A national postal operator is fitting new gates to its parcel sorting halls. At each gate a 300 mm arm, whose weight the gate itself carries, swings level and pushes parcels off the belt, starting and stopping all day. Each arm needs an AC servo motor with a gearhead, bought by tender at 5,000 a year. With the power off, nothing turns the arm, so it need not be held.

The gate's seat, the arm's hub and the amplifier already exist. The seat is on an aluminium plate of 250 x 250 x 6 mm, which also carries heat away. It has a through bore of 65 H7 and four M6 screws on an 80 mm circle. The hub slides 28 mm on to a keyed shaft. The halls are dusty and are hosed at times. The plugs lie in a dry duct. Technicians change a drive between shifts.

| Need | Target or limit |
|---|---|
| Motor rating and supply | 100 W; 200 V three-phase, 0.91 A continuous, 2.8 A peak |
| Ratio, set in the controllers | exactly 11:1 |
| Output torque | 2.8 N m continuous, 8.4 N m peak |
| Output speed | 270 rpm continuous, 360 rpm top |
| Lost motion at the shaft | 15 arcmin at most |
| Position reading at the shaft | steps of 0.005° or finer, serial data, 5 V |
| Load across the shaft, mid-hub | 215 N |
| Shaft | 16 h6, tip 60 mm ahead of the seat, key 5 x 5 x 25 mm, M4 end thread |
| Room ahead of the seat | body within 32 mm |
| Room behind the seat | 155 mm long, within a 75 mm square, leads excepted |
| Mass | 1.6 kg at most |
| Surroundings | up to 40 °C; IP55, plugs excepted |
| Plugs | four-pole Universal Mate-N-Lok; six-pole IEEE 1394 pattern |

# The design

**What the arm asks of the motor and the teeth**

A 100 W motor at 3,000 rpm gives 100 / 314 = 0.318 N m. Through 11:1, and with 80 % gear efficiency as my estimate, the output has 2.8 N m at 273 rpm. The peak of 8.4 N m needs 8.4 / (11 x 0.8) = 0.955 N m at the rotor. I size the teeth as if nothing were lost, so for 10.5 N m at the output.

Everything behind the seat must stay within a 75 mm square, so I put motor and gears on one axis. A spur train is the plain choice, but one mesh then carries everything. On an output wheel of 20 mm radius that is 10.5 / 0.020 = 525 N on one tooth. Three planets share the load and keep the shafts in line.

One planetary stage of 11:1 needs a ring ten times its sun. Inside a 38.4 mm ring the sun would be 3.84 mm across, less than half the motor's 8 mm shaft, with 166 N on each mesh. Two stages in one ring of 96 teeth, module 0.4, work better. A sun of 36 gives 1 + 96/36 = 11/3, and a sun of 48 gives 1 + 96/48 = 3, so the product is exactly 11. The larger step comes first. The other way round, the output sun's teeth would carry 133 N instead of 122 N.

At 122 N on a 9 mm face, the 24-tooth output planet sees about 122 / (9 x 0.4 x 0.34) = 100 MPa in bending. That suits case-hardened 16MnCr5, good for about 300 MPa. Suns and planets are hobbed, then hardened. The ring is 42CrMo4, bought tempered and broached in one pass for both stages.

**Lost motion**

Honing hardened flanks would cut the play, but 15 arcmin does not demand it. I leave 0.02 mm of backlash at the output sun, and 0.03 mm at the input sun and the ring. The output stage then gives 0.025 mm at the 14.4 mm pin radius, or 6.0 arcmin. The input stage gives 0.03 mm at 13.2 mm, a third of which reaches the output: 2.6 arcmin. The needles' 0.01 mm of play adds 3.3. The sum is about 12 arcmin.

The output sun has no bearing. It is splined into the input carrier and finds its own centre between three planets. The input sun sits on a hub with a sealed 12 x 21 x 5 bearing, and the hub clamps the motor shaft with one M3 screw.

**Holding a steel ring in aluminium**

The ring must resist 10.5 - 0.955 = 9.5 N m. I make it 27.03 mm long for a room of 27.00 mm, so the barrel's eight M3 screws bear on it. At 1.5 kN each and a friction of 0.1, the housing's face alone holds 12,000 x 0.1 x 0.0203 = 24 N m. The length tolerances can take 0.025 of the 0.03 mm, and about 50 K of warming takes another 0.015. A worst-case set therefore loses its clamp when warm, and two 2 mm dowels take over at 234 N, or 74 MPa in shear, each. Their aluminium holes have to be worked out for constant reversals; if they fail, the length limits must tighten.

**The arm's push on the shaft**

The load acts 46 mm ahead of the seat. Two deep-groove bearings, 11 mm between centres, would see 801 and 586 N. Two 20 x 37 x 9 angular-contact bearings in the same room, back to back at 25°, have an effective span of 24 mm. Their reactions fall to about 425 and 210 N. The inner spacer is 0.005 mm shorter than the outer, which with the seat's interference gives an estimated 370 N of preload once the locknut is tight.

The shaft is 42CrMo4, in one piece with the output carrier. At the keyway's end, on a 13 mm core, 12 MPa of bending and 19 of torsion make 36 MPa, or 108 with a notch factor of 3; the steel endures over 300. The key sees 1,050 N / (20 x 2) = 26 MPa at peak torque. The hub and the bearings set its diameters, not strength.

**A motor 40 mm square**

The rotor has eight N42SH magnets on a C45 shaft, wrapped in glass tape, with 0.3 mm of air to the stator. Winding twelve teeth through an 18.8 mm bore would waste slot room. I split each lamination into a toothed star and a yoke, so finished coils slip on from outside. Ninety turns of 0.27 mm wire put 5.2 mm² of copper in a 9.4 mm² coil side. The bridges that tie the teeth are 0.4 mm thick at their middle and leak some flux.

I estimate 0.38 N m/A hot, and 0.345 at peak current as the teeth saturate. That makes 0.35 N m at 0.91 A and 0.97 N m at 2.8 A. At 4,000 rpm the motor generates about 92 V between lines, well under 200 V.

Four 2.2 ohm coils a phase lose 3 x 0.91² x 8.8 = 22 W cold, nearer 30 W hot. Heat leaves through potting, frame, barrel and flange into the plate, so these metal parts are aluminium. The frame is shrunk on to the yoke 0.085 mm tight. The loosest pair has 0.038 mm, of which rated heat takes about 0.036. That is a thin margin, so an ear on the yoke also sits in a groove of the frame.

**Reading the angle**

A sensor on the output would see the gear play, but the amplifier also needs the rotor's angle to commutate. One encoder on the motor shaft does both jobs as far as the 15 arcmin allows. Its glass disc has 512 lines about 0.1 mm apart at 8 mm radius. A disc with 2,048 lines would need a far finer gap than 0.3 mm. The detector splits each line into four pulses, and each pulse gives four counts. That makes 512 x 16 = 8,192 counts a motor turn and 90,112 an output turn.

**Making 5,000 a year**

This volume pays for dies. The gear housing is forged 6061, then turned and milled. The brackets are die-cast A380 with drafted cores, the frame is an extrusion, and the laminations are stamped and interlocked. Encoder housing, dust ring, cover and lead outlets are moulded in PBT-GF30. Barrel, retainer and hubs are turned. Bearings, needle cages, coils, magnets, the lip seal, O-rings and plugs are bought.

**Water, leads and earth**

A lip seal closes the output. O-rings close both ends of the barrel and the cover's screws, a sealing thread lock the retainer, sealant the frame's two faces, and a gasket the encoder cover. Each lead passes a rubber bush, with a hexagon ferrule crimped on its jacket to take pull and twist. The earth core ends on a bare pad in the rear bracket, and two spring pins carry it on to frame and front bracket.

**Assembly and service**

The output shaft goes into the housing from the front with its bearings and locknut, followed by the retainer. Planets, ring, input stage and barrel follow from the rear. The complete motor then slides into the clamp hub and takes two M4 screws. The clamp screw is tightened through a plugged hole in the barrel, so motor and gearhead can be parted again. The encoder cover comes off by two screws, with slack in its cores, but the data label crosses its joint and has to be cut first. The stator is potted and cannot be repaired. A drive swaps by two plugs, the hub and four M6 screws; to be timed.

**Check against the brief**

- **Rating, supply, peak torque:** 100 W, and about 8.5 N m against 8.4, on the estimated torque constant and efficiency. The peak has almost no margin; to be tested. If short, the stack must grow into the 14 mm left behind.
- **Continuous torque:** about 3.0 N m against 2.8, on the same estimates. The winding should rise about 80 K of the 105 K that class F allows; to be tested on the plate.
- **Ratio:** met, exactly 11:1.
- **Speed:** 273 and 364 rpm by calculation; to be tested under load.
- **Lost motion:** about 12 arcmin by calculation, or 13.4 once a loose ring takes up its dowels' 0.01 mm; to be tested, as tooth errors come on top. Past 15, the flanks must be honed.
- **Reading:** met, 0.0040° a count against 0.005°, serial at 5 V.
- **Side load:** met for shaft strength. Stiffness and bearing life are to be tested, since spacer tolerances may spread the preload from 70 to 720 N. Both must first be worked out at those limits; matched spacers are the remedy.
- **Seat, shaft and plugs:** met: pilot 65 h7, four holes on 80 mm; 16 h6, tip at 60 mm, key 5 x 5 x 25, M4; both plug patterns.
- **Room:** met. The body reaches 30 of 32 mm ahead and 140.6 of 155 mm behind. The flange is 70 mm square, and the lead outlets stand 30.3 mm from the axis, inside the 37.5 mm.
- **Mass:** 1.4 kg estimated; to be weighed.
- **IP55 and 40 °C:** to be tested. The encoder boards should reach about 75 °C.

The unhardened ring is the part whose wear I would watch first; if it wears, it must be nitrided.

design.py (build123d, millimetres) builds the pieces and their assembly, and ends with product, the parts list, where each made piece names the folder of its shop programs. Its other words: bodies: what moves as one, the first standing still; joins: how the copies of a body hold; joints: a tree, each at 0 in the pose drawn; couples: gears, screws, belts and cables; cables: drawn only; order: each copy with the way it comes from, and how far; show: about six seconds of the product at work; stands: false if it is held, hung or bolted down; mounted: what a wall, door or bench holds; planet: wheels on a carrier; in_place: wound, tied or threaded where it sits; carries: the load of its use; yearly: how many are made in a year; spec: the ratings, loads, sizes and flows of such a product; drives: what moves each axis; tools: tool points with their payload; tolerances: datums, sizes and fits that matter, by piece. Part 1 of 3:

FILE: design.py
"""AC servo motor, 100 W, 200 V, with a two-stage planetary gearhead of 11:1 and an optical encoder.

The common axis runs along x, and x = 0 is the mounting face. Pieces on that axis are built about their own Z,
with their X toward the leads. Turned outlines are lists of (diameter, z) or (diameter, z, chamfer).
"""
import math

from build123d import *


# ---- Fits, on the diameter
PRESS, SLIP, SEAT, SMALL_SEAT = 0.02, 0.02, 0.01, 0.007  # pressed; located by hand; ball bearing on its shaft (k5), over and under 10 mm
SPACER_LIMIT, RING_LIMIT, HOUSING_LIMIT, BARREL_LIMIT, STATOR_LIMIT = 0.003, 0.004, 0.011, 0.01, 0.035  # plus or minus, on the faces that set a preload or a grip
EDGE, LEAD_IN = 0.3, 0.5
CLEAR = {2: 2.4, 2.2: 2.6, 2.5: 2.9, 3: 3.4, 4: 4.3}
PITCH = {2: 0.4, 2.5: 0.45, 3: 0.5, 4: 0.7}
FINE_PITCH = 1
CORD, GLAND_W, GLAND_DEPTH = 1, 1.2, 0.8  # O-rings, squeezed by a fifth

# ---- Gear housing
FLANGE, FLANGE_T, FLANGE_CORNERS_D, FLANGE_BLEND = 70, 9, 91, 3
MOUNT_PCD, MOUNT_HOLE = 80, 6.6
PILOT_D, PILOT_L = 65, 8  # h7, for the machine's bore
NOSE_D, NOSE_L = 64.5, 19.5
CONE_D, CONE_L = 46, 25  # front of the nose
COLLAR_D, COLLAR_X, COLLAR_BLEND = 64.5, 17, 1.5
BOSS_D, BOSS_L = 38, 30
AXIS_Z = FLANGE / 2

# ---- Output shaft
SHAFT_D, SHAFT_L, SHAFT_USE = 16, 60, 28  # h6
KEY_W, KEY_L, KEY_DEPTH, KEY_BACK = 5, 25, 3, 1.5  # DIN 6885 A
END_TAP, END_TAP_L = 4, 8
OUTPUT_TURN = -45
SEAL = (18, 26, 4)  # bore, outside, width
# Two angular-contact bearings 7904A5 stand back to back, so that their lines of contact meet the axis 24 apart. Their seat swells the inner rings, and the inner
# spacer is ground shorter than the outer: together these preload them with about 370 N. 215 N across the shaft then moves the planets by under 0.005
OUT_BEARING, OUT_SPACER, PRELOAD = (20, 37, 9), 2, 0.005
BEARING_PLAY, FLUSH_PLAY = 0.04, 0.01  # between the rings of a deep-groove and of an angular-contact bearing
SHOULDER_D, SHOULDER_L, LIP_D = 24, 0.5, 34.8
NUT_D, NUT_L, NUT_HOLE, NUT_HOLE_DEPTH = 30, 4, 2.5, 2  # M20 x 1, for a pin spanner
RETAINER_THREAD, RETAINER_BORE, SEAL_LIP_D = 40, 33, 22  # M40 x 1
SPANNER_PCD, SPANNER_HOLE, SPANNER_DEPTH = 32, 3, 2.5
RELIEF_W = 1.5
REAR_BEARING_X = -SHOULDER_L - OUT_BEARING[2]
FRONT_BEARING_X = REAR_BEARING_X - OUT_SPACER - OUT_BEARING[2]
SEAL_X = -BOSS_L

# ---- Gears: (1 + 96 / 36) x (1 + 96 / 48) = 11
MODULE, PRESSURE_ANGLE, SUN_BACKLASH, RING_BACKLASH = 0.4, 20, 0.02, 0.03
THINNING = SUN_BACKLASH / 2  # of a sun's or a planet's teeth
IN_SUN_THINNING = THINNING + 0.01  # it swells on its hub, and does not float
RING_TEETH, PLANETS = 96, 3
IN_SUN_TEETH, IN_PLANET_TEETH, IN_FACE, IN_PHASE = 36, 30, 7, 60
OUT_SUN_TEETH, OUT_PLANET_TEETH, OUT_FACE = 48, 24, 9
IN_PIN_R = MODULE * (IN_SUN_TEETH + IN_PLANET_TEETH) / 2
OUT_PIN_R = MODULE * (OUT_SUN_TEETH + OUT_PLANET_TEETH) / 2
IN_RATIO, OUT_RATIO = 1 + RING_TEETH / IN_SUN_TEETH, 1 + RING_TEETH / OUT_SUN_TEETH
PIN_D, NEEDLE_D, NEEDLE_PLAY, BORE_EDGE = 3, 1, 0.01, 0.2  # needle cages K3x5
PIN_FLOOR, VENT_D, PIN_END_D, END_PLAY = 0.5, 1.2, 2.4, 0.1  # a pin stops on the floor of its hole, and the cheek on the pin's shoulder, which sets the planet's end play
WASHER = (3.1, 7.5, 0.3)
CARRIER_D, OUT_CARRIER_T, IN_CARRIER_T, CARRIER_GAP = 34.2, 4, 3.2, 0.6
FLOAT = 0.25  # of the input carrier, each way, between its two washers
CHEEK = (20.4, 36, 1.5)
SPLINE_D, SPLINE_PLAY, CENTRE_PIN_L, CENTRE_BORE = 19.4, 0.04, 3, 3.2
RING_D, RING_X, RING_ROOM, RING_NIP = 43, 2, 27, 0.03  # ground so much longer than its room, so that the barrel clamps it, also when warm
RING_L = RING_ROOM + RING_NIP
DOWEL_D, DOWEL_L, DOWEL_R, DOWEL_PROUD, NOTCH_DEPTH = 2, 6, 20.3, 1.8, 2  # the notch's floor keeps the dowel out of the planets' way
BESIDE_PLANET = WASHER[2] + END_PLAY
OUT_PLANET_X = OUT_CARRIER_T + BESIDE_PLANET
OUT_CHEEK_X = OUT_PLANET_X + OUT_FACE + BESIDE_PLANET
IN_CARRIER_X = OUT_CHEEK_X + CHEEK[2] + CARRIER_GAP
IN_PLANET_X = IN_CARRIER_X + IN_CARRIER_T + BESIDE_PLANET
IN_CHEEK_X = IN_PLANET_X + IN_FACE + BESIDE_PLANET
OUT_SUN_X, IN_SUN_X = OUT_CARRIER_T + WASHER[2] + FLOAT, IN_CARRIER_X + IN_CARRIER_T + FLOAT + WASHER[2]
OUT_SUN_L = IN_CARRIER_X + IN_CARRIER_T - OUT_SUN_X
OUT_PIN_L, IN_PIN_L = OUT_CHEEK_X + CHEEK[2] - PIN_FLOOR, IN_CHEEK_X + CHEEK[2] - IN_CARRIER_X - PIN_FLOOR
PIN_HOLE, CHEEK_HOLE = PIN_D - PRESS, PIN_END_D - PRESS

# ---- Gear barrel, which is the motor's adapter too
BARREL_D, MOTOR_X = 58, 46
BARREL_L = MOTOR_X - COLLAR_X
BARREL_SCREW, BARREL_SCREW_L, BARREL_SCREWS, BARREL_PCD = 3, 30, 8, 50
HEAD_BORE, HEAD_DEPTH = 6, 4
BARREL_TAP_L = 6.5
IN_BEARING, IN_BEARING_X, IN_LIP_D = (12, 21, 5), 30, 18.5  # 6801
CLIP_T, CLIP_W, CLIP_GROOVE_W, CLIP_GROOVE = 1, 1.75, 1.1, 0.5  # snap rings SB, without lugs; the groove so much over the bore
ACCESS_D, ACCESS_TURN, PLUG_HEAD_D, PLUG_HEAD_T, PLUG_L, PLUG_SEAT, PLUG_SQUEEZE = 6, -75, 8, 1, 5, 26.5, 0.8
PRY_W, PRY_L, PRY_DEPTH = 3, 7, 0.6  # notch for a screwdriver, which reaches under the plug's head

SUN_BORE, SUN_COLLAR_D, HUB_NECK_D, HUB_BORE_L = 8, 13.2, 14, 11
CLAMP_D, CLAMP_X, CLAMP_L = 20, 37, 6.2
CLAMP_SCREW, CLAMP_SCREW_L, CLAMP_OFFSET, CLAMP_SEAT, CLAMP_SEAT_D = 3, 10, 6.7, 4.5, 8
SLIT_W, SLIT_SAW_D, SLIT_SAW_OFFSET = 0.8, 20, 6.2
CLAMP_SCREW_X = CLAMP_X + CLAMP_L / 2

# ---- Motor outside: two square corners for the tie screws, two round ones to clear the mounting screws
FRAME, ROUND_CORNER, SQUARE_CORNER = 40, 21.5, 3
MOTOR_FLANGE_T, MOTOR_FLANGE_CORNER = 5, 2.5
MOTOR_PCD, MOTOR_SCREW, MOTOR_SCREW_L, MOTOR_TAP_L, MOTOR_SCREW_TURN = 46, 4, 12, 8.5, 135
MOTOR_PILOT_D, MOTOR_PILOT_L = 30, 2.5  # h7
FRAME_X, FRAME_L, REAR_BRACKET_L = 55, 38, 13.7
COVER_END_X = 140.5
REAR_BRACKET_X = FRAME_X + FRAME_L
FRONT_BRACKET_L = FRAME_X - MOTOR_X
CAST_DRAFT, CORE_DRAFT, MOULD_DRAFT, COVER_DRAFT = 1.5, 3, 1, 0.6

# ---- Motor inside
TIE_SCREW, TIE_SCREW_L, TIE_AT, TIE_SEAT_X, TIE_TAP_L = 3, 50, 15, 100.5, 5.3
SPIGOT_L, CUP_D, SHRINK_FIT = 1.3, 33.6, 0.085  # the widest frame still grips the smallest stator at rated heat
FRAME_SWELL = 0.02  # the stator opens the frame's mouths by this much at least, and the brackets' spigots are turned to suit
FRAME_LIP_D = 35.2  # the stator stops on this shoulder, and has 0.7 to spare at its other end
BOND_PIN_D, BOND_PIN_L, BOND_PIN_WALL, BOND_PIN_AT = 2, 6, 0.4, (-17, -10.5)  # spring pins, which clock the brackets on the frame and carry the earth across
BOND_HOLE_DEPTH = BOND_PIN_L / 2 + 0.5
MOTOR_SHAFT_D, MOTOR_SHAFT_X = 8, 33  # h6
DRIVE_BEARING, DRIVE_BEARING_X, DRIVE_BOSS_D, DRIVE_BOSS_L, DRIVE_LIP_D, FRONT_WEB = (8, 22, 7), 44.5, 26, 7.5, 16, 4  # 608
TAIL_BEARING, TAIL_BEARING_X, TAIL_BOSS_D, TAIL_BOSS_X, TAIL_LIP_D, REAR_WEB_X = (6, 15, 5), 99, 19, 98.5, 10, 104  # 696
WAVE_WASHER, WAVE_ROOM, WAVES = (11, 14.8, 0.15), 0.7, 3
STATOR_D, STATOR_BORE, STACK_X, SHEET_T, SHEETS, SLOTS = 36, 18.8, 56.5, 0.5, 69, 12
TOOTH_W, BRIDGE_R, TOOTH_FOOT_R, YOKE_R, TOOTH_TIP_R, TOOTH_PLAY = 2.6, 9.8, 10.2, 16.2, 16.5, 0.1
STACK_L = SHEETS * SHEET_T  # a stack is parted off by its height, within half a sheet
INTERLOCK_D, INTERLOCK_H, INTERLOCKS, TOOTH_INTERLOCK_R = 0.9, 0.2, 3, 13.5  # half-sheared pegs, by which the sheets are stacked in register
STATOR_KEY_W, STATOR_KEY_R, STATOR_KEY_TURN, STATOR_KEY_PLAY = 2.5, 18.8, 30, 0.3  # an ear on the yoke, in a groove of the frame
# Inside its film of 0.15, a coil's side has 9.4 mm2: room for 95 turns of 0.315 over the bond coat, of which 90 are wound
COIL_INNER_R, COIL_OUTER_R, COIL_GAP, COIL_END, COIL_END_PLAY = 10.3, 16.1, 0.1, 2.2, 0.3
COIL_TAIL_D, COIL_START, COIL_FINISH = 0.5, (10.9, -0.8), (14.2, 1.5)
LINK_BOARD, LINK_BOARD_X, COIL_HOLE, CORE_HOLE = (19.6, 31.2, 1.2), 94.8, 0.7, 1
POTTING_BORE, POTTING_D, POTTING_X, POTTING_END_D, POTTING_END_X = 19, 32.8, 53.8, 32.2, 97.1
JOINT_D, JOINT_UNDER, JOINT_OVER = 2.2, 1.2, 0.6  # solder joint of a core, on both sides of the board
PHASE_PAD_R, PHASE_PAD_TURN, FIRST_COILS = 14, -10, {"U": -2, "V": 2, "W": -3}
ROTOR_CORE_D, MAGNET_D, MAGNET_L, WRAP_D, POLES, MAGNET_ARC = 13, 17.8, 35, 18.2, 8, 42
DRIVE_SHOULDER_D, TAIL_SHOULDER_D = 10.5, 8.5
EARTH_SCREW, EARTH_SCREW_L, EARTH_R, EARTH_TURN, LUG_D, LUG_T = 3, 6, 13, 125, 5.6, 0.5
EARTH_PAD_W, EARTH_SEAT_X, EARTH_SEAT_D, EARTH_SEAT_DEPTH = 7, 102, 6.3, 0.3  # a cast pad, spot-faced and left bare
LOCK_WASHER, TOOTHED_WASHER, WASHER_TEETH = (3.1, 6.2, 0.8), (3.2, 6, 0.4), 9

# ---- Encoder cover and lead outlets
COVER_WALL, COVER_END, COVER_EDGE = 1.6, 2, 1.5
COVER_SCREW, COVER_SCREW_L, COVER_SCREW_AT, COVER_NOTCH_D, COVER_NOTCH_DEPTH = 2.5, 35, (9, 16), 6.4, 3
COVER_BLEND = COVER_WALL / 2  # inside, where the walls meet the end
COVER_TAP_L, PLATEAU_X, PLATEAU_PLAY = 6.8, 109, 0.15
GASKET_T, GASKET_SQUEEZE = 1.5, 0.35  # its seat and the plateau, which stops the cover, are milled in one set-up
COVER_X = REAR_BRACKET_X + REAR_BRACKET_L + GASKET_T - GASKET_SQUEEZE
COVER_L = COVER_END_X - COVER_X
COVER_WASHER, SHANK_GLAND_L, STOP_RIB, STOP_RIB_PITCH = (2.7, 6, 0.5), 1.3, (1.2, 4), 5
OUTLET_L, OUTLET_W, OUTLET_H, OUTLET_CORNER = 13.5, 26, 9.5, 2
POWER_OUTLET_X, ENCODER_OUTLET_X = 93.1, 117.5
POWER_PAD_Y, ENCODER_PAD_Y = FRAME / 2, 19.82
OUTLET_WALL, OUTLET_CORING, OUTLET_SCREW_AT, OUTLET_HEAD_D, OUTLET_HEAD_SEAT = 1.5, 1.6, 9.5, 5.1, 4.2
OUTLET_SCREW, OUTLET_SCREW_L, OUTLET_TAP_L, OUTLET_FOOT_D = 2.5, 8, 3.8, 4.6
LEAD_LEAN, LEAD_AT, LEAD_HOLE = 30, (4.2, 7.4), 5.4  # where the lead leaves the outlet's slope
FERRULE_AF, FERRULE_L, FERRULE_BORE, FERRULE_PLAY = 6.5, 3, 4.5, 0.1  # crimped on the jacket; the outlet's wall takes its pull, and two flats its twist
BUSH_W, BUSH_PLATE, BUSH_SQUEEZE, BUSH_GRIP, BUSH_BORE = 8.6, 1, 0.2, 3, 4.4
WAY_D, WAY_AT, WAY_TOP, SLEEVE_D, SLEEVE_L = 4.6, 7.8, 2, 6, 3.4  # passage of the cores, and its lining in the wall
TAPPING, TAPPING_PILOT, PILOT_DEPTH, RIB_W, RIB_Y, RIB_PLAY = 2.2, 1.8, 5.1, 3.8, 12.5, 0.4
LEAD_D, POWER_CORE_D, SIGNAL_CORE_D = 5, 1.3, 0.8

# ---- Encoder
ENCODER_D, ENCODER_X, ENCODER_HOUSING_L, ENCODER_WALL, ENCODER_HOLE = 32, 107.5, 6.5, 2, 11
GATE_FLAT_R = 15.3  # a flat on the housing's rim keeps the gate's vestige off its seat in the rear bracket
DUST_RING_WALL, DUST_RING_L, DUST_RING_LAP = 1.2, 10, 1
STACK_SCREW, STACK_SCREW_L, STACK_SCREW_R, POST_D = 2, 20, 12.8, 4.4
ENCODER_SHAFT_D, SHAFT_END_X, HUB_SCREW, HUB_SCREW_L = 5, 117, 2.5, 6
# The disc's 512 lines are 0.1 apart, and throw a sharp shadow across the gap. The detector splits each into four pulses: 2,048 pulses, or 8,192 counts, a turn
DISC, TRACK_R, DETECTOR_H, DISC_GAP = (7, 19, 1), 8, 1, 0.3
FLATS_D, FLATS_AF, FLATS_X, FLATS_L, FLATS_PLAY = 5.9, 5.2, 108, 2, 0.04  # two flats on the shaft clock the magnets' jig and the disc's hub
DISC_SHIM = (3, 4.9, 0.2)  # chosen by thickness, to set the gap
DISC_HUB_D, DISC_HUB_X, DISC_HUB_L, DISC_SEAT_D, DISC_SEAT_T = 8, 108.5, 10.2, 10, 1
LED_D, LED_FLANGE_D, LED_L, LED_PITCH, LED_HOLE, LED_BLOCK_W, LED_BLOCK_L = 3, 3.8, 5.2, 2.54, 0.9, 6, 4.2
DETECTOR_BOARD, DETECTOR_ARC, DETECTOR_SCREW_R, DETECTOR_SCREW_TURN, DETECTOR_SCREW_L = (11.4, 29, 0.8), 148, 12.1, 60, 6.5
PEG_D, PEG_HOLE, PEG_R, PEG_TURN = 1.5, 1.55, 7.6, 48  # they hold the detector under the track
HEADER_R, HEADER_TURN, HEADER_PINS, HEADER_PITCH, HEADER_HOLE, HEADER_W = 12.8, 30, 4, 1.27, 0.65, 2.1
HEADER_PIN, HEADER_PIN_L, RECEPTACLE_L, MAIN_BOARD_T = 0.4, 3, 4.4, 1.2
SOCKET, SOCKET_R, BOARD_PLUG, MATED_H = (2.9, 8, 4.25), 9.5, (1.9, 6.6, 5), 6.3  # JST SH, six poles, plugged from the rear
SOCKET_POLES, SOCKET_PITCH = 6, 1
SIGNAL_POLES = {"red": 1, "black": 2, "white": 3, "blue": 4}  # 5 V, 0 V, inverted and true data; the last two poles stay empty
LOOP_R, LOOP_X = 10, 135  # slack of the signal cores, to lift the cover off by
DETECTOR_X = ENCODER_X + ENCODER_HOUSING_L
DISC_X = DETECTOR_X + DETECTOR_BOARD[2] + DETECTOR_H + DISC_GAP
DUST_RING_X = DETECTOR_X - DUST_RING_LAP
MAIN_BOARD_X = DUST_RING_X + DUST_RING_L

# ---- Labels, left blank: start, length, and the angles round the axis between which they lie
LABEL_T, LABEL_CORNER = 0.1, 1.5
TYPE_LABEL, DATA_LABEL = (60, 32, 109, 130), (59, 72.5, 130.2, 226)
STICKER = (18, 22)

# ---- Plugs
HOOD_L, HOOD_W, HOOD_T, HOOD_WAIST, HOOD_TAIL = 37, 19, 11, 15, 10
HOOD_SEAM, HOOD_ARM = 0.3, 2
SHELL = (9, 11, 5.4)  # IEEE 1394 pattern, six poles
POLE_PITCH, POWER_POLES, SILO_D, SILO_L, POWER_PLUG_L, POWER_PLUG_T = 6.35, 4, 5.4, 13, 27.4, 7.4  # Universal Mate-N-Lok
SHRINK_TUBE_D, SHRINK_TUBE_R, SHRINK_TUBE_BEND, SHRINK_TUBE_GAP = 6.5, 15, 130, 2  # shrunk on the lead; it ends short of the power plug


# ================================================================ Sketches and places that several pieces use
def polar(r, degrees):
    return r * math.cos(math.radians(degrees)), r * math.sin(math.radians(degrees))


def circle_of(r, count, start=0):
    return [polar(r, start + 360 * k / count) for k in range(count)]


def lean(length, degrees):
    return length * math.tan(math.radians(degrees))


def corners(outline):
    """A turned outline as (radius, z), with its chamfers drawn out. It is closed, so the first and the last point can take one too."""
    plain, points = [Vector(p[0] / 2, p[1]) for p in outline], []
    for k, (p, here) in enumerate(zip(outline, plain)):
        points += [here + (other - here).normalized() * p[2] for other in (plain[k - 1], plain[(k + 1) % len(plain)])] if len(p) > 2 else [here]
    return [(p.X, p.Y) for p in points]


def half_section(outline):
    with BuildSketch(Plane.XZ) as section:
        Polygon(*corners(outline), align=None)
    return section.sketch


def mouth(d, z, way, edge=EDGE):
    """The chamfered start of a bore that runs from z in that direction."""
    return [(d + 2 * edge, z), (d, z + way * edge)]


def flank(teeth, r_from, r_to, thinner, steps=4):
    """Radius and half angle along one involute flank, from the root to the tip."""
    base = MODULE * teeth / 2 * math.cos(math.radians(PRESSURE_ANGLE))
    involute = lambda a: math.tan(a) - a
    half = (math.pi / 2 - thinner / MODULE) / teeth + involute(math.radians(PRESSURE_ANGLE))
    radii = [r_from + (r_to - r_from) * k / steps for k in range(steps + 1)]
    return [(r, math.degrees(half - involute(math.acos(min(base / r, 1))))) for r in radii]


def toothed(teeth, root_d, tip_d, thinner):
    """A wheel's face, with a tooth on +X."""
    side, step = flank(teeth, root_d / 2, tip_d / 2, thinner), 360 / teeth
    (root, at_root), (tip, at_tip) = side[0], side[-1]
    with BuildSketch() as face:
        with BuildLine():
            edges = []
            for a in (k * step for k in range(teeth)):
                edges += [Edge.make_spline([Vector(polar(r, a + way * half)) for r, half in side]) for way in (-1, 1)]
                edges.append(Edge.make_three_point_arc(polar(tip, a - at_tip), polar(tip, a), polar(tip, a + at_tip)))
                edges.append(Edge.make_three_point_arc(polar(root, a + at_root), polar(root, a + step / 2), polar(root, a + step - at_root)))
            add(edges)
        make_face()
    return face.sketch


def tip_d(teeth):
    return MODULE * (teeth + 2)


def root_d(teeth):
    return MODULE * (teeth - 2.5)


def spur(teeth, thinner=THINNING):
    return toothed(teeth, root_d(teeth), tip_d(teeth), thinner)


RING_SPACES = (RING_TEETH, MODULE * (RING_TEETH - 2), MODULE * (RING_TEETH + 2.5), THINNING - RING_BACKLASH)
SPLINE_SPACES = (OUT_SUN_TEETH, MODULE * (OUT_SUN_TEETH - 2), SPLINE_D + SPLINE_PLAY, -SPLINE_PLAY / 2)


def body_section(inset=0.0, pad=False):
    """The motor's section, so far inside its skin. The pad squares off part of one round corner, under a lead outlet."""
    half, reach = FRAME / 2 - inset, OUTLET_W / 2 - inset
    with BuildSketch() as section:
        Rectangle(2 * half, 2 * half)
        fillet([v for v in section.vertices() if v.X * v.Y < 0], ROUND_CORNER - inset)
        fillet([v for v in section.vertices() if v.X * v.Y > half * half - 1], SQUARE_CORNER - inset)
        if pad:
            with Locations((half / 2, 0)):
                Rectangle(half, 2 * reach)
    return section.sketch


def drafted(inset, z_from, z_to, degrees, pad=False):
    """Two sections to loft through, the second smaller by the draft."""
    return [Pos(0, 0, z_from) * body_section(inset, pad), Pos(0, 0, z_to) * body_section(inset + lean(abs(z_to - z_from), degrees), pad)]


def blind_hole(d, depth, drill_depth):
    """Outline of a tapped hole that runs from z = 0 toward -z: the thread, and the tap drill's hole beyond it."""
    core = d - PITCH[d]
    return [(0, 0), (d, 0), (d, -depth), (core, -depth), (core, -drill_depth), (0, -drill_depth - lean(core / 2, 20))]


def tapped(d, depth):
    with BuildPart() as hole:
        revolve(half_section(blind_hole(d, depth, depth + 3 * PITCH[d])), Axis.Z)
    return hole.part


def cored_hole(d, z_tip, z_root, draft=COVER_DRAFT):
    """What a drafted pin of a mould leaves: d across at its tip."""
    with BuildPart() as pin:
        revolve(half_section([(0, z_tip), (d, z_tip), (d + 2 * lean(abs(z_root - z_tip), draft), z_root), (0, z_root)]), Axis.Z)
    return pin.part


def on_axis(x, turn=0):
    return Location(Plane((x, 0, AXIS_Z), x_dir=(0, 1, 0), z_dir=(1, 0, 0))) * Rot(0, 0, turn)


FORWARD, OUTWARD = Rot(180, 0, 0), Rot(0, 90, 0)  # turn a piece's Z to the output end, or to its parent's X
BARREL_SCREW_PLACES = circle_of(BARREL_PCD / 2, BARREL_SCREWS, 180 / BARREL_SCREWS)
MOUNT_PLACES = circle_of(MOUNT_PCD / 2, 4, 45)
DOWEL_PLACES = circle_of(DOWEL_R, 2, 90)
SPANNER_PLACES = circle_of(SPANNER_PCD / 2, 2)
OUT_PIN_PLACES, IN_PIN_PLACES = circle_of(OUT_PIN_R, PLANETS), circle_of(IN_PIN_R, PLANETS, IN_PHASE)
MOTOR_SCREW_PLACES = circle_of(MOTOR_PCD / 2, 2, MOTOR_SCREW_TURN)
TIE_PLACES = [(TIE_AT, TIE_AT), (-TIE_AT, -TIE_AT)]
COVER_SCREW_PLACES = [(way * COVER_SCREW_AT[0], way * COVER_SCREW_AT[1]) for way in (1, -1)]
STACK_SCREW_PLACES = circle_of(STACK_SCREW_R, 2, 90)
DETECTOR_SCREW_PLACES = [polar(DETECTOR_SCREW_R, 180 + way * DETECTOR_SCREW_TURN) for way in (1, -1)]
PEG_PLACES = [polar(PEG_R, 180 + way * PEG_TURN) for way in (1, -1)]
HEADER_PLACES = [Rot(0, 0, 180 + way * HEADER_TURN) * Pos(HEADER_R, 0) for way in (1, -1)]
HEADER_ROW = [(0, (k - (HEADER_PINS - 1) / 2) * HEADER_PITCH) for k in range(HEADER_PINS)]
LED_LEADS = [(-TRACK_R, way * LED_PITCH / 2) for way in (1, -1)]
COIL_TURNS = [360 * k / SLOTS for k in range(SLOTS)]
TOOTH_INTERLOCKS, YOKE_INTERLOCKS = circle_of(TOOTH_INTERLOCK_R, INTERLOCKS), circle_of((YOKE_R + STATOR_D / 2) / 2, INTERLOCKS, 180 / SLOTS)
EARTH_PLACE = polar(EARTH_R, EARTH_TURN)

# ================================================================ Gearhead
RING_GLAND_D, RETAINER_SEAT_X = RING_D + 2 * GLAND_W, FRONT_BEARING_X + LEAD_IN
FLANGE_BLANK_D = FLANGE_CORNERS_D + 1
HOUSING_FRONT = [(CONE_D, -CONE_L), (NOSE_D, -NOSE_L), (NOSE_D, -PILOT_L), (PILOT_D - SLIP, -PILOT_L + LEAD_IN), (PILOT_D - SLIP, 0), (FLANGE_BLANK_D, 0)]
HOUSING_REAR = [(FLANGE_BLANK_D, FLANGE_T), (COLLAR_D, FLANGE_T), (COLLAR_D, COLLAR_X, 2 * LEAD_IN)]
HOUSING_RING_BORE = [(RING_GLAND_D, COLLAR_X), (RING_GLAND_D, COLLAR_X - GLAND_DEPTH), (RING_D, COLLAR_X - GLAND_DEPTH, EDGE), (RING_D, RING_X),
                     (LIP_D, RING_X, EDGE), (LIP_D, -SHOULDER_L)]
HOUSING_BEARING_BORE = [(OUT_BEARING[1], -SHOULDER_L), (OUT_BEARING[1], RETAINER_SEAT_X, EDGE)]


def flange_outline():
    with BuildSketch() as outline:
        Rectangle(FLANGE, FLANGE)
        Circle(FLANGE_CORNERS_D / 2, mode=Mode.INTERSECT)
        fillet(outline.vertices(), FLANGE_BLEND)
    return outline.sketch


def make_gear_housing():
    with BuildPart() as housing:
        nose_thread = [(RETAINER_THREAD + EDGE, RETAINER_SEAT_X), (RETAINER_THREAD + EDGE, RETAINER_SEAT_X - RELIEF_W),
                       (RETAINER_THREAD, RETAINER_SEAT_X - RELIEF_W), (RETAINER_THREAD, -CONE_L)]
        revolve(half_section(HOUSING_FRONT + HOUSING_REAR + HOUSING_RING_BORE + HOUSING_BEARING_BORE + nose_thread), Axis.Z)
        fillet(housing.edges().filter_by(Plane.XY).filter_by_position(Axis.Z, FLANGE_T - EDGE, FLANGE_T + EDGE).sort_by(SortBy.LENGTH)[-2], COLLAR_BLEND)
        with BuildPart(mode=Mode.INTERSECT) as square:
            extrude(flange_outline(), FLANGE_T)
            chamfer(square.edges().filter_by(Plane.XY), LEAD_IN)
            Cylinder(FLANGE / 2 - 2 * LEAD_IN, 3 * CONE_L)
        with Locations(*MOUNT_PLACES):
            Hole(MOUNT_HOLE / 2)
        chamfer(housing.edges().filter_by(GeomType.CIRCLE).filter_by(lambda e: math.isclose(e.radius, MOUNT_HOLE / 2)), EDGE)
        with Locations(*[(*p, COLLAR_X) for p in BARREL_SCREW_PLACES]):
            add(tapped(BARREL_SCREW, BARREL_TAP_L), mode=Mode.SUBTRACT)
        with Locations(*[(*p, RING_X) for p in DOWEL_PLACES]):
            Cylinder(DOWEL_D / 2, DOWEL_L - DOWEL_PROUD + 1, align=(Align.CENTER, Align.CENTER, Align.MAX), mode=Mode.SUBTRACT)
    return housing.part


RETAINER_L, RETAINER_STEP = BOSS_L + FRONT_BEARING_X, BOSS_L - CONE_L
RETAINER_OUTSIDE = [(BOSS_D, 0, LEAD_IN), (BOSS_D, RETAINER_STEP - LEAD_IN), (RETAINER_THREAD, RETAINER_STEP + LEAD_IN), (RETAINER_THREAD, RETAINER_L, LEAD_IN)]
RETAINER_NUT_ROOM = [(RETAINER_BORE, RETAINER_L, EDGE), (RETAINER_BORE, RETAINER_STEP), (SEAL_LIP_D, RETAINER_STEP)]
RETAINER_SEAL_BORE = [(SEAL_LIP_D, SEAL[2]), (SEAL[1] - PRESS, SEAL[2]), (SEAL[1] - PRESS, 0, LEAD_IN)]


def make_front_retainer():
    with BuildPart() as retainer:
        revolve(half_section(RETAINER_OUTSIDE + RETAINER_NUT_ROOM + RETAINER_SEAL_BORE), Axis.Z)
        with Locations(*SPANNER_PLACES):  # for a pin spanner
            Hole(SPANNER_HOLE / 2, SPANNER_DEPTH)
    return retainer.part


NUT_X = FRONT_BEARING_X - NUT_L
NUT_RELIEF_D, KEY_X = OUT_BEARING[0] - 1.5, -SHAFT_L + KEY_BACK + KEY_L / 2
SHAFT_FRONT = [(SHAFT_D, -SHAFT_L, 2 * LEAD_IN), (SHAFT_D, SHAFT_USE - SHAFT_L), (SEAL[0], SHAFT_USE - SHAFT_L, LEAD_IN), (SEAL[0], NUT_X - LEAD_IN),
               (OUT_BEARING[0], NUT_X - LEAD_IN, LEAD_IN)]
SHAFT_RELIEF = [(OUT_BEARING[0], FRONT_BEARING_X - LEAD_IN), (NUT_RELIEF_D, FRONT_BEARING_X - LEAD_IN), (NUT_RELIEF_D, FRONT_BEARING_X - LEAD_IN + RELIEF_W),
                (OUT_BEARING[0] + SEAT, FRONT_BEARING_X - LEAD_IN + RELIEF_W, EDGE)]
SHAFT_SHOULDER = [(OUT_BEARING[0] + SEAT, -SHOULDER_L), (SHOULDER_D, -SHOULDER_L), (SHOULDER_D, 0), (CARRIER_D, 0, EDGE)]
SHAFT_CARRIER = [(CARRIER_D, OUT_CARRIER_T, EDGE), (PIN_D, OUT_CARRIER_T), (PIN_D, OUT_CARRIER_T + CENTRE_PIN_L, EDGE)]


def pin_seat():
    """The hole of a planet's pin, from its floor up, and the vent through the floor."""
    with BuildPart() as seat:
        revolve(half_section([(0, 0), (VENT_D, 0), (VENT_D, PIN_FLOOR), (PIN_HOLE, PIN_FLOOR), (PIN_HOLE, OUT_CARRIER_T), (0, OUT_CARRIER_T)]), Axis.Z)
    return seat.part


def make_output_shaft():
    """The shaft and the output stage's planet carrier, in one."""
    with BuildPart() as shaft:
        revolve(half_section([(0, -SHAFT_L), *SHAFT_FRONT, *SHAFT_RELIEF, *SHAFT_SHOULDER, *SHAFT_CARRIER, (0, OUT_CARRIER_T + CENTRE_PIN_L)]), Axis.Z)
        with Locations(*OUT_PIN_PLACES):
            add(pin_seat(), mode=Mode.SUBTRACT)
        with BuildSketch(Plane((SHAFT_D / 2 - KEY_DEPTH, 0, KEY_X), x_dir=(0, 0, 1), z_dir=(1, 0, 0))):
            SlotOverall(KEY_L, KEY_W - PRESS)
        extrude(amount=KEY_DEPTH, mode=Mode.SUBTRACT)
        with Locations(Pos(0, 0, -SHAFT_L) * FORWARD):
            add(tapped(END_TAP, END_TAP_L), mode=Mode.SUBTRACT)
    return shaft.part


NUT_HOLE_PLACES = circle_of((NUT_D + OUT_BEARING[0]) / 4, 2)
NUT_OUTSIDE = [(NUT_D, 0, EDGE), (NUT_D, NUT_L - LEAD_IN), (SHOULDER_D, NUT_L - LEAD_IN), (SHOULDER_D, NUT_L)]


def make_locknut():
    with BuildPart() as nut:
        revolve(half_section([(OUT_BEARING[0], 0), *NUT_OUTSIDE, (OUT_BEARING[0], NUT_L)]), Axis.Z)
        with Locations(*NUT_HOLE_PLACES):
            Hole(NUT_HOLE / 2, NUT_HOLE_DEPTH)
    return nut.part


INNER_SPACER = (OUT_BEARING[0] + 0.1, SHOULDER_D + 0.5, OUT_SPACER - PRELOAD)
OUTER_SPACER = (RETAINER_BORE, OUT_BEARING[1] - 0.1, OUT_SPACER)


def make_flat_ring(bore, outside, thickness):
    with BuildPart() as ring:
        with BuildSketch():
            Circle(outside / 2)
            Circle(bore / 2, mode=Mode.SUBTRACT)
        extrude(amount=thickness)
    return ring.part


def make_inner_spacer():
    return make_flat_ring(*INNER_SPACER)


def make_outer_spacer():
    return make_flat_ring(*OUTER_SPACER)


def make_thrust_washer():
    return make_flat_ring(*WASHER)


RING_OUTSIDE = [(RING_D - SLIP, 0, LEAD_IN), (RING_D - SLIP, RING_L, LEAD_IN)]
NOTCH_W = DOWEL_D + SLIP


def make_ring_gear():
    with BuildPart() as ring:
        revolve(half_section([(0, 0), *RING_OUTSIDE, (0, RING_L)]), Axis.Z)
        extrude(toothed(*RING_SPACES), RING_L, mode=Mode.SUBTRACT)
        Box(NOTCH_W, RING_D + 1, 2 * NOTCH_DEPTH, mode=Mode.SUBTRACT)  # takes the two dowels
    return ring.part


def make_pin(d, length):
    with BuildPart() as pin:
        revolve(half_section([(0, 0), (d, 0, EDGE), (d, length, EDGE), (0, length)]), Axis.Z)
    return pin.part


def planet_pin_outline(length):
    shoulder = length - CHEEK[2]
    return [(0, 0), (PIN_D, 0, LEAD_IN), (PIN_D, shoulder), (PIN_END_D, shoulder), (PIN_END_D, length, EDGE), (0, length)]


def make_planet_pin(length):
    with BuildPart() as pin:
        revolve(half_section(planet_pin_outline(length)), Axis.Z)
    return pin.part


def make_input_planet_pin():
    return make_planet_pin(IN_PIN_L)


def make_output_planet_pin():
    return make_planet_pin(OUT_PIN_L)


PLANET_BORE = PIN_D + 2 * NEEDLE_D + NEEDLE_PLAY


def make_planet(teeth, width):
    with BuildPart() as planet:
        extrude(spur(teeth), width)
        revolve(half_section([(0, 0), *mouth(PLANET_BORE, 0, 1, BORE_EDGE), *mouth(PLANET_BORE, width, -1, BORE_EDGE)[::-1], (0, width)]), Axis.Z, mode=Mode.SUBTRACT)
    return planet.part


def make_input_planet():
    return make_planet(IN_PLANET_TEETH, IN_FACE)


def make_output_planet():
    return make_planet(OUT_PLANET_TEETH, OUT_FACE)


def make_output_sun():
    """Its teeth run on, shortened, as the spline in the input carrier."""
    with BuildPart() as sun:
        extrude(spur(OUT_SUN_TEETH), OUT_SUN_L)
        with Locations((0, 0, OUT_SUN_L - IN_CARRIER_T)):
            add(make_flat_ring(SPLINE_D, CARRIER_D, IN_CARRIER_T), mode=Mode.SUBTRACT)
        Hole(CENTRE_BORE / 2)
    return sun.part


IN_SUN_L = IN_BEARING_X - IN_SUN_X


def make_input_sun():
    with BuildPart() as sun:
        extrude(spur(IN_SUN_TEETH, IN_SUN_THINNING), IN_FACE + BESIDE_PLANET)
        Cylinder(SUN_COLLAR_D / 2, IN_SUN_L, align=(Align.CENTER, Align.CENTER, Align.MIN))
        Hole(SUN_BORE / 2)
        chamfer(sun.edges().filter_by(GeomType.CIRCLE).filter_by(lambda e: e.radius < SUN_BORE / 2 + EDGE).sort_by(Axis.Z)[-1], EDGE)
    return sun.part


def make_input_carrier():
    with BuildPart() as carrier:
        revolve(half_section([(0, 0), (CARRIER_D, 0, EDGE), (CARRIER_D, IN_CARRIER_T, EDGE), (0, IN_CARRIER_T)]), Axis.Z)
        extrude(Rot(0, 0, 180 / OUT_SUN_TEETH) * toothed(*SPLINE_SPACES), IN_CARRIER_T, mode=Mode.SUBTRACT)
        with Locations(*IN_PIN_PLACES):
            add(pin_seat(), mode=Mode.SUBTRACT)
    return carrier.part


def make_carrier_cheek():
    """Ties the free ends of a stage's pins; it has the holes of both stages."""
    with BuildPart() as cheek:
        add(make_flat_ring(*CHEEK))
        with Locations(*OUT_PIN_PLACES, *IN_PIN_PLACES):
            Hole(CHEEK_HOLE / 2)
    return cheek.part


HUB_SEAT_Z, HUB_NECK_Z, CLAMP_Z = IN_SUN_L, IN_SUN_L + IN_BEARING[2], CLAMP_X - IN_SUN_X
HUB_L = CLAMP_Z + CLAMP_L
HUB_OUTSIDE = [(PIN_D, -CENTRE_PIN_L, EDGE), (PIN_D, 0), (SUN_BORE + PRESS, 0, EDGE), (SUN_BORE + PRESS, HUB_SEAT_Z + END_PLAY),
               (IN_BEARING[0] + SEAT, HUB_SEAT_Z + END_PLAY, EDGE), (IN_BEARING[0] + SEAT, HUB_NECK_Z), (HUB_NECK_D, HUB_NECK_Z), (HUB_NECK_D, CLAMP_Z),
               (CLAMP_D, CLAMP_Z), (CLAMP_D, HUB_L)]
SLIT_SAW_Z = CLAMP_Z - SLIT_W + SLIT_SAW_D / 2


def make_clamp_hub():
    with BuildPart() as hub:
        bore = [(MOTOR_SHAFT_D, HUB_L, EDGE), (MOTOR_SHAFT_D, HUB_L - HUB_BORE_L), (0, HUB_L - HUB_BORE_L)]
        revolve(half_section([(0, -CENTRE_PIN_L), *HUB_OUTSIDE, *bore]), Axis.Z)
        with Locations((0, 0, CLAMP_Z)):  # frees half of the clamp from the neck
            Box(CLAMP_D, CLAMP_D, SLIT_W, align=(Align.CENTER, Align.MAX, Align.MAX), mode=Mode.SUBTRACT)
        with Locations(Pos(0, -SLIT_SAW_OFFSET, SLIT_SAW_Z) * OUTWARD):
            Cylinder(SLIT_SAW_D / 2, SLIT_W, mode=Mode.SUBTRACT)
        with Locations(Pos(0, -CLAMP_OFFSET, CLAMP_Z + CLAMP_L / 2) * OUTWARD):
            Hole(CLAMP_SCREW / 2)
            Cylinder(CLEAR[CLAMP_SCREW] / 2, CLAMP_D, align=(Align.CENTER, Align.CENTER, Align.MIN), mode=Mode.SUBTRACT)
            with Locations((0, 0, CLAMP_SEAT)):  # seat of the screw's head
                Cylinder(CLAMP_SEAT_D / 2, CLAMP_D, align=(Align.CENTER, Align.CENTER, Align.MIN), mode=Mode.SUBTRACT)
    return hub.part


BARREL_FLOOR_Z, IN_BEARING_Z, HUB_ROOM_Z = RING_X + RING_ROOM - COLLAR_X, IN_BEARING_X - COLLAR_X, CLAMP_X - COLLAR_X
MOTOR_GLAND_D = MOTOR_PILOT_D + 2 * GLAND_W
BARREL_OUTSIDE = [(BARREL_D, 0, LEAD_IN), (BARREL_D, BARREL_L, LEAD_IN)]
BARREL_MOTOR_BORE = [(MOTOR_GLAND_D, BARREL_L), (MOTOR_GLAND_D, BARREL_L - GLAND_DEPTH), (MOTOR_PILOT_D, BARREL_L - GLAND_DEPTH, EDGE),
                     (MOTOR_PILOT_D, HUB_ROOM_Z),  # the pilot's bore runs on as the clamp's room, and the access hole opens into its plain wall
                     (IN_BEARING[1], HUB_ROOM_Z, EDGE), (IN_BEARING[1], IN_BEARING_Z), (IN_LIP_D, IN_BEARING_Z)]
BARREL_RING_BORE = [(IN_LIP_D, BARREL_FLOOR_Z), (RING_D, BARREL_FLOOR_Z), (RING_D, 0, EDGE)]
ACCESS_PLACE = Rot(0, 0, ACCESS_TURN) * Pos(0, -CLAMP_OFFSET, CLAMP_SCREW_X - COLLAR_X) * OUTWARD


def clip_groove(bearing, z):
    return [(bearing[1] - 1, z), (bearing[1] + CLIP_GROOVE, z), (bearing[1] + CLIP_GROOVE, z + CLIP_GROOVE_W), (bearing[1] - 1, z + CLIP_GROOVE_W)]


def make_gear_barrel():
    with BuildPart() as barrel:
        revolve(half_section(BARREL_OUTSIDE + BARREL_MOTOR_BORE + BARREL_RING_BORE), Axis.Z)
        revolve(half_section(clip_groove(IN_BEARING, IN_BEARING_Z + IN_BEARING[2])), Axis.Z, mode=Mode.SUBTRACT)
        with Locations(*[(*p, BARREL_L) for p in BARREL_SCREW_PLACES]):
            CounterBoreHole(CLEAR[BARREL_SCREW] / 2, HEAD_BORE / 2, HEAD_DEPTH)
        with Locations(*[(*p, BARREL_L) for p in MOTOR_SCREW_PLACES]):
            add(tapped(MOTOR_SCREW, MOTOR_TAP_L), mode=Mode.SUBTRACT)
        with Locations(ACCESS_PLACE * Pos(0, 0, PLUG_SEAT)):  # way for the key to the clamp screw
            CounterBoreHole(ACCESS_D / 2, PLUG_HEAD_D / 2, 0.01, PLUG_SEAT)
        with BuildSketch(ACCESS_PLACE * Pos(PRY_L / 2, 0, PLUG_SEAT - PRY_DEPTH)):
            SlotCenterToCenter(PRY_L, PRY_W)
        extrude(amount=PLUG_L, mode=Mode.SUBTRACT)
    return barrel.part


# ================================================================ Motor
FRONT_SPIGOT_D, REAR_SPIGOT_D = FRAME_LIP_D + FRAME_SWELL, STATOR_D - SHRINK_FIT + FRAME_SWELL
DRIVE_BEARING_Z = DRIVE_BEARING_X - MOTOR_X
FRONT_PILOT = [(MOTOR_PILOT_D - SLIP, -MOTOR_PILOT_L, EDGE), (MOTOR_PILOT_D - SLIP, 0)]
FRONT_SPIGOT = [(FRONT_SPIGOT_D, FRONT_BRACKET_L), (FRONT_SPIGOT_D, FRONT_BRACKET_L + SPIGOT_L, EDGE)]
FRONT_BORE = [*mouth(DRIVE_BEARING[1], DRIVE_BOSS_L, -1), (DRIVE_BEARING[1], DRIVE_BEARING_Z), (DRIVE_LIP_D, DRIVE_BEARING_Z), (DRIVE_LIP_D, -MOTOR_PILOT_L)]


def cored_ring(boss_d, boss_z, mouth_z, floor_z):
    """Outline of the drafted room round a bracket's bearing boss."""
    wall, boss = 2 * lean(abs(mouth_z - floor_z), CORE_DRAFT), 2 * lean(abs(boss_z - floor_z), CORE_DRAFT)
    return [(0, mouth_z), (CUP_D, mouth_z), (CUP_D - wall, floor_z, LEAD_IN), (boss_d + boss, floor_z, LEAD_IN), (boss_d, boss_z), (0, boss_z)]


def front_bracket_body(front=0.0, rear=0.0):
    """Flange and neck as cast, with so much stock on the two faces."""
    with BuildPart() as body:
        for z, size in ((-front, FRAME + 2 * lean(front, CAST_DRAFT)), (MOTOR_FLANGE_T, FRAME - 2 * lean(MOTOR_FLANGE_T, CAST_DRAFT))):
            with BuildSketch(Plane.XY.offset(z)):
                RectangleRounded(size, size, MOTOR_FLANGE_CORNER + (size - FRAME) / 2)
        loft(ruled=True)
        loft(drafted(lean(MOTOR_FLANGE_T, CAST_DRAFT), MOTOR_FLANGE_T, FRONT_BRACKET_L + rear, CAST_DRAFT), ruled=True)
    return body.part


def make_front_bracket():
    with BuildPart() as bracket:
        add(front_bracket_body())
        revolve(half_section([(0, -MOTOR_PILOT_L), *FRONT_PILOT, *FRONT_SPIGOT, (0, FRONT_BRACKET_L + SPIGOT_L)]), Axis.Z)
        revolve(half_section(cored_ring(DRIVE_BOSS_D, DRIVE_BOSS_L, FRONT_BRACKET_L + SPIGOT_L, FRONT_WEB)), Axis.Z, mode=Mode.SUBTRACT)
        revolve(half_section([(0, DRIVE_BOSS_L), *FRONT_BORE, (0, -MOTOR_PILOT_L)]), Axis.Z, mode=Mode.SUBTRACT)
        revolve(half_section(clip_groove(DRIVE_BEARING, DRIVE_BEARING_Z + DRIVE_BEARING[2])), Axis.Z, mode=Mode.SUBTRACT)
        with Locations(*MOTOR_SCREW_PLACES):
            Hole(CLEAR[MOTOR_SCREW] / 2)
        with Locations(*[(*p, FRONT_BRACKET_L) for p in TIE_PLACES]):  # blind, so that no water follows the screws
            add(tapped(TIE_SCREW, TIE_TAP_L), mode=Mode.SUBTRACT)
        with Locations((*BOND_PIN_AT, FRONT_BRACKET_L)):
            Hole(BOND_PIN_D / 2, BOND_HOLE_DEPTH)
    return bracket.part


FRAME_LIP_L = STACK_X - FRAME_X
FRAME_BORE = [*mouth(FRAME_LIP_D, 0, 1), (FRAME_LIP_D, FRAME_LIP_L), (STATOR_D - SHRINK_FIT, FRAME_LIP_L), *mouth(STATOR_D - SHRINK_FIT, FRAME_L, -1)[::-1]]


def stator_key(play=0.0):
    with BuildSketch() as key:
        Rectangle(STATOR_KEY_R + play, STATOR_KEY_W + play, align=(Align.MIN, Align.CENTER))
    return Rot(0, 0, STATOR_KEY_TURN) * key.sketch


def make_frame():
    with BuildPart() as frame:
        extrude(body_section(), FRAME_L)
        revolve(half_section([(0, 0), *FRAME_BORE, (0, FRAME_L)]), Axis.Z, mode=Mode.SUBTRACT)
        extrude(stator_key(STATOR_KEY_PLAY), FRAME_L, mode=Mode.SUBTRACT)
        with Locations(*TIE_PLACES):
            Hole(CLEAR[TIE_SCREW] / 2)
        with Locations(Pos(BOND_PIN_AT) * FORWARD, Pos(*BOND_PIN_AT, FRAME_L)):
            Hole(BOND_PIN_D / 2, BOND_HOLE_DEPTH)
    return frame.part


PLATEAU_Z, ENCODER_SEAT_Z, REAR_WEB_Z = PLATEAU_X - REAR_BRACKET_X, ENCODER_X - REAR_BRACKET_X, REAR_WEB_X - REAR_BRACKET_X
TAIL_BOSS_Z, WAVE_SEAT_Z = TAIL_BOSS_X - REAR_BRACKET_X, TAIL_BEARING_X + TAIL_BEARING[2] + WAVE_ROOM - REAR_BRACKET_X
REAR_SPIGOT = [(REAR_SPIGOT_D, -SPIGOT_L, EDGE), (REAR_SPIGOT_D, 0)]
REAR_BORE = [*mouth(TAIL_BEARING[1] + SEAT, TAIL_BOSS_Z, 1), (TAIL_BEARING[1] + SEAT, WAVE_SEAT_Z), (TAIL_LIP_D, WAVE_SEAT_Z), (TAIL_LIP_D, ENCODER_SEAT_Z)]

ENCODER_SEAT = [(ENCODER_D + 0.1, ENCODER_SEAT_Z), (ENCODER_D + 0.1, PLATEAU_Z)]
POWER_WAY_Z, POWER_SCREW_Z = (POWER_OUTLET_X + along - REAR_BRACKET_X for along in (WAY_AT, OUTLET_L / 2))
OUTLET_SIDES = (OUTLET_SCREW_AT, -OUTLET_SCREW_AT)
TIE_SEAT_Z, EARTH_SEAT_Z = TIE_SEAT_X - REAR_BRACKET_X, EARTH_SEAT_X - REAR_BRACKET_X
POWER_PAD_STOCK = 0.6


def plateau(stock=0.0):
    """Outline of the step that locates and stops the cover."""
    with BuildSketch() as step:
        add(body_section(COVER_WALL + PLATEAU_PLAY - stock))
        Circle(math.hypot(TIE_AT, TIE_AT) + stock, mode=Mode.INTERSECT)
    return step.sketch


def rear_bracket_body(front=0.0, rear=0.0):
    """The outside as cast, with so much stock on the two faces, and with the power outlet's pad."""
    top = REAR_BRACKET_L + rear
    with BuildPart() as body:
        loft(drafted(-lean(rear, CAST_DRAFT), top, -front, CAST_DRAFT, pad=True), ruled=True)
        for z in (top, 0):
            inset = lean(REAR_BRACKET_L - z, CAST_DRAFT)
            with BuildSketch(Plane.XY.offset(z)):
                Rectangle(POWER_PAD_Y + POWER_PAD_STOCK - inset, OUTLET_W - 2 * inset, align=(Align.MIN, Align.CENTER))
        loft(ruled=True)
    return body.part


def rear_bracket_cores(stock=0.0):
    """What the die leaves open: the cup, with the earth's pad on its floor, and the holes of the tie screws."""
    with BuildPart() as cores:
        revolve(half_section(cored_ring(TAIL_BOSS_D, TAIL_BOSS_Z, -SPIGOT_L, REAR_WEB_Z)), Axis.Z)
        with BuildSketch(Plane.XY.offset(EARTH_SEAT_Z - EARTH_SEAT_DEPTH)):
            with Locations(EARTH_PLACE):
                Rectangle(2 * EARTH_PAD_W, EARTH_PAD_W, rotation=EARTH_TURN)
        extrude(amount=REAR_WEB_Z, taper=-CORE_DRAFT, mode=Mode.SUBTRACT)
        with Locations(*TIE_PLACES):
            add(cored_hole(CLEAR[TIE_SCREW], TIE_SEAT_Z, -stock, CORE_DRAFT))
            add(cored_hole(HEAD_BORE, TIE_SEAT_Z, PLATEAU_Z + stock, CORE_DRAFT))
    return cores.part


def make_rear_bracket():
    with BuildPart() as bracket:
        add(rear_bracket_body())
        extrude(Pos(0, 0, REAR_BRACKET_L) * plateau(), PLATEAU_Z - REAR_BRACKET_L)
        revolve(half_section([(0, -SPIGOT_L), *REAR_SPIGOT, (0, 0)]), Axis.Z)
        add(rear_bracket_cores(), mode=Mode.SUBTRACT)
        revolve(half_section([(0, TAIL_BOSS_Z), *REAR_BORE, *ENCODER_SEAT, (0, PLATEAU_Z)]), Axis.Z, mode=Mode.SUBTRACT)
        with Locations(*[(*p, PLATEAU_Z) for p in COVER_SCREW_PLACES]):
            add(tapped(COVER_SCREW, COVER_TAP_L), mode=Mode.SUBTRACT)
        with Locations(*STACK_SCREW_PLACES):
            Hole(STACK_SCREW / 2)
        with Locations(Pos(*EARTH_PLACE, EARTH_SEAT_Z - EARTH_SEAT_DEPTH) * FORWARD):
            CounterBoreHole(EARTH_SCREW / 2, EARTH_SEAT_D / 2, EARTH_SEAT_DEPTH, PLATEAU_Z)
        with Locations(Pos(BOND_PIN_AT) * FORWARD):
            Hole(BOND_PIN_D / 2, BOND_HOLE_DEPTH)
        with Locations(Pos(POWER_PAD_Y, 0, 0)):  # flat seat of the power outlet
            Box(FRAME, FRAME, 2 * PLATEAU_Z, align=(Align.MIN, Align.CENTER, Align.CENTER), mode=Mode.SUBTRACT)
        with Locations(Pos(POWER_PAD_Y, 0, POWER_WAY_Z) * OUTWARD):
            Hole(SLEEVE_D / 2, SLEEVE_L + 1)
        with Locations(*[Pos(POWER_PAD_Y, y, POWER_SCREW_Z) * OUTWARD for y in OUTLET_SIDES]):
            add(tapped(OUTLET_SCREW, OUTLET_TAP_L), mode=Mode.SUBTRACT)
    return bracket.part


def round_the_stator(sector):
    """The corners of one slot pitch, (radial, across), repeated all round."""
    return [tuple(Vector(p).rotate(Axis.Z, a))[:2] for a in COIL_TURNS for p in sector]


HALF_SLOT = 180 / SLOTS
STAR = round_the_stator([(TOOTH_FOOT_R, -TOOTH_W / 2), (TOOTH_TIP_R, -TOOTH_W / 2), (TOOTH_TIP_R, TOOTH_W / 2), (TOOTH_FOOT_R, TOOTH_W / 2), polar(BRIDGE_R, HALF_SLOT)])


def yoke_bore():
    """Round, with a notch for the tip of each tooth."""
    with BuildSketch() as bore:
        Circle(YOKE_R)
        with PolarLocations(0, SLOTS):
            Rectangle(TOOTH_TIP_R - PRESS / 2, TOOTH_W + TOOTH_PLAY, align=(Align.MIN, Align.CENTER))
    return bore.sketch


def yoke_outline():
    with BuildSketch() as outline:
        Circle(STATOR_D / 2)
        add(stator_key())
    return outline.sketch


def make_lamination(face, interlocks):
    with BuildPart() as sheet:
        extrude(face, SHEET_T)
        with Locations(*interlocks):
            Cylinder((INTERLOCK_D + PRESS) / 2, SHEET_T + INTERLOCK_H, align=(Align.CENTER, Align.CENTER, Align.MIN))
            Cylinder(INTERLOCK_D / 2, INTERLOCK_H, align=(Align.CENTER, Align.CENTER, Align.MIN), mode=Mode.SUBTRACT)
    return sheet.part


def make_inner_lamination():
    """Twelve teeth, tied at the bore by thin bridges, so that wound coils slip on from outside."""
    with BuildSketch() as star:
        Polygon(*STAR, align=None)
        Circle(STATOR_BORE / 2, mode=Mode.SUBTRACT)
    return make_lamination(star.sketch, TOOTH_INTERLOCKS)


def make_outer_lamination():
    with BuildSketch() as yoke:
        add(yoke_outline())
        add(yoke_bore(), mode=Mode.SUBTRACT)
    return make_lamination(yoke.sketch, YOKE_INTERLOCKS)


def make_coil():
    """The turns and their film, drawn as one solid"""
    window = STACK_L + 2 * COIL_END_PLAY
    with BuildPart() as coil:
        for r in (COIL_INNER_R, YOKE_R):
            with BuildSketch(Plane.YZ.offset(r)):
                with Locations((0, STACK_L / 2)):
                    RectangleRounded(2 * lean(r, HALF_SLOT) - COIL_GAP, window + 2 * COIL_END, COIL_END)
        loft(ruled=True)
        with Locations((0, 0, STACK_L / 2)):
            Cylinder(COIL_OUTER_R, 2 * STACK_L, rotation=(0, 0, 180), mode=Mode.INTERSECT)
            Box(STATOR_D, TOOTH_W + TOOTH_PLAY, window, mode=Mode.SUBTRACT)
        with BuildSketch(Plane.XY.offset(STACK_L + COIL_END / 2)):  # its two ends, folded double, twisted and tinned
            with Locations(COIL_START, COIL_FINISH):
                Circle(COIL_TAIL_D / 2)
        extrude(amount=LINK_BOARD_X + LINK_BOARD[2] + 0.5 - STACK_X - STACK_L - COIL_END / 2)
    return coil.part


PHASE_PLACES = {phase: polar(PHASE_PAD_R, COIL_TURNS[k] + PHASE_PAD_TURN) for phase, k in FIRST_COILS.items()}


def make_connection_board():
    with BuildPart() as board:
        add(make_flat_ring(*LINK_BOARD))
        with Locations(*round_the_stator([COIL_START, COIL_FINISH])):
            Hole(COIL_HOLE / 2)
        with Locations(*PHASE_PLACES.values()):
            Hole(CORE_HOLE / 2)
    return board.part
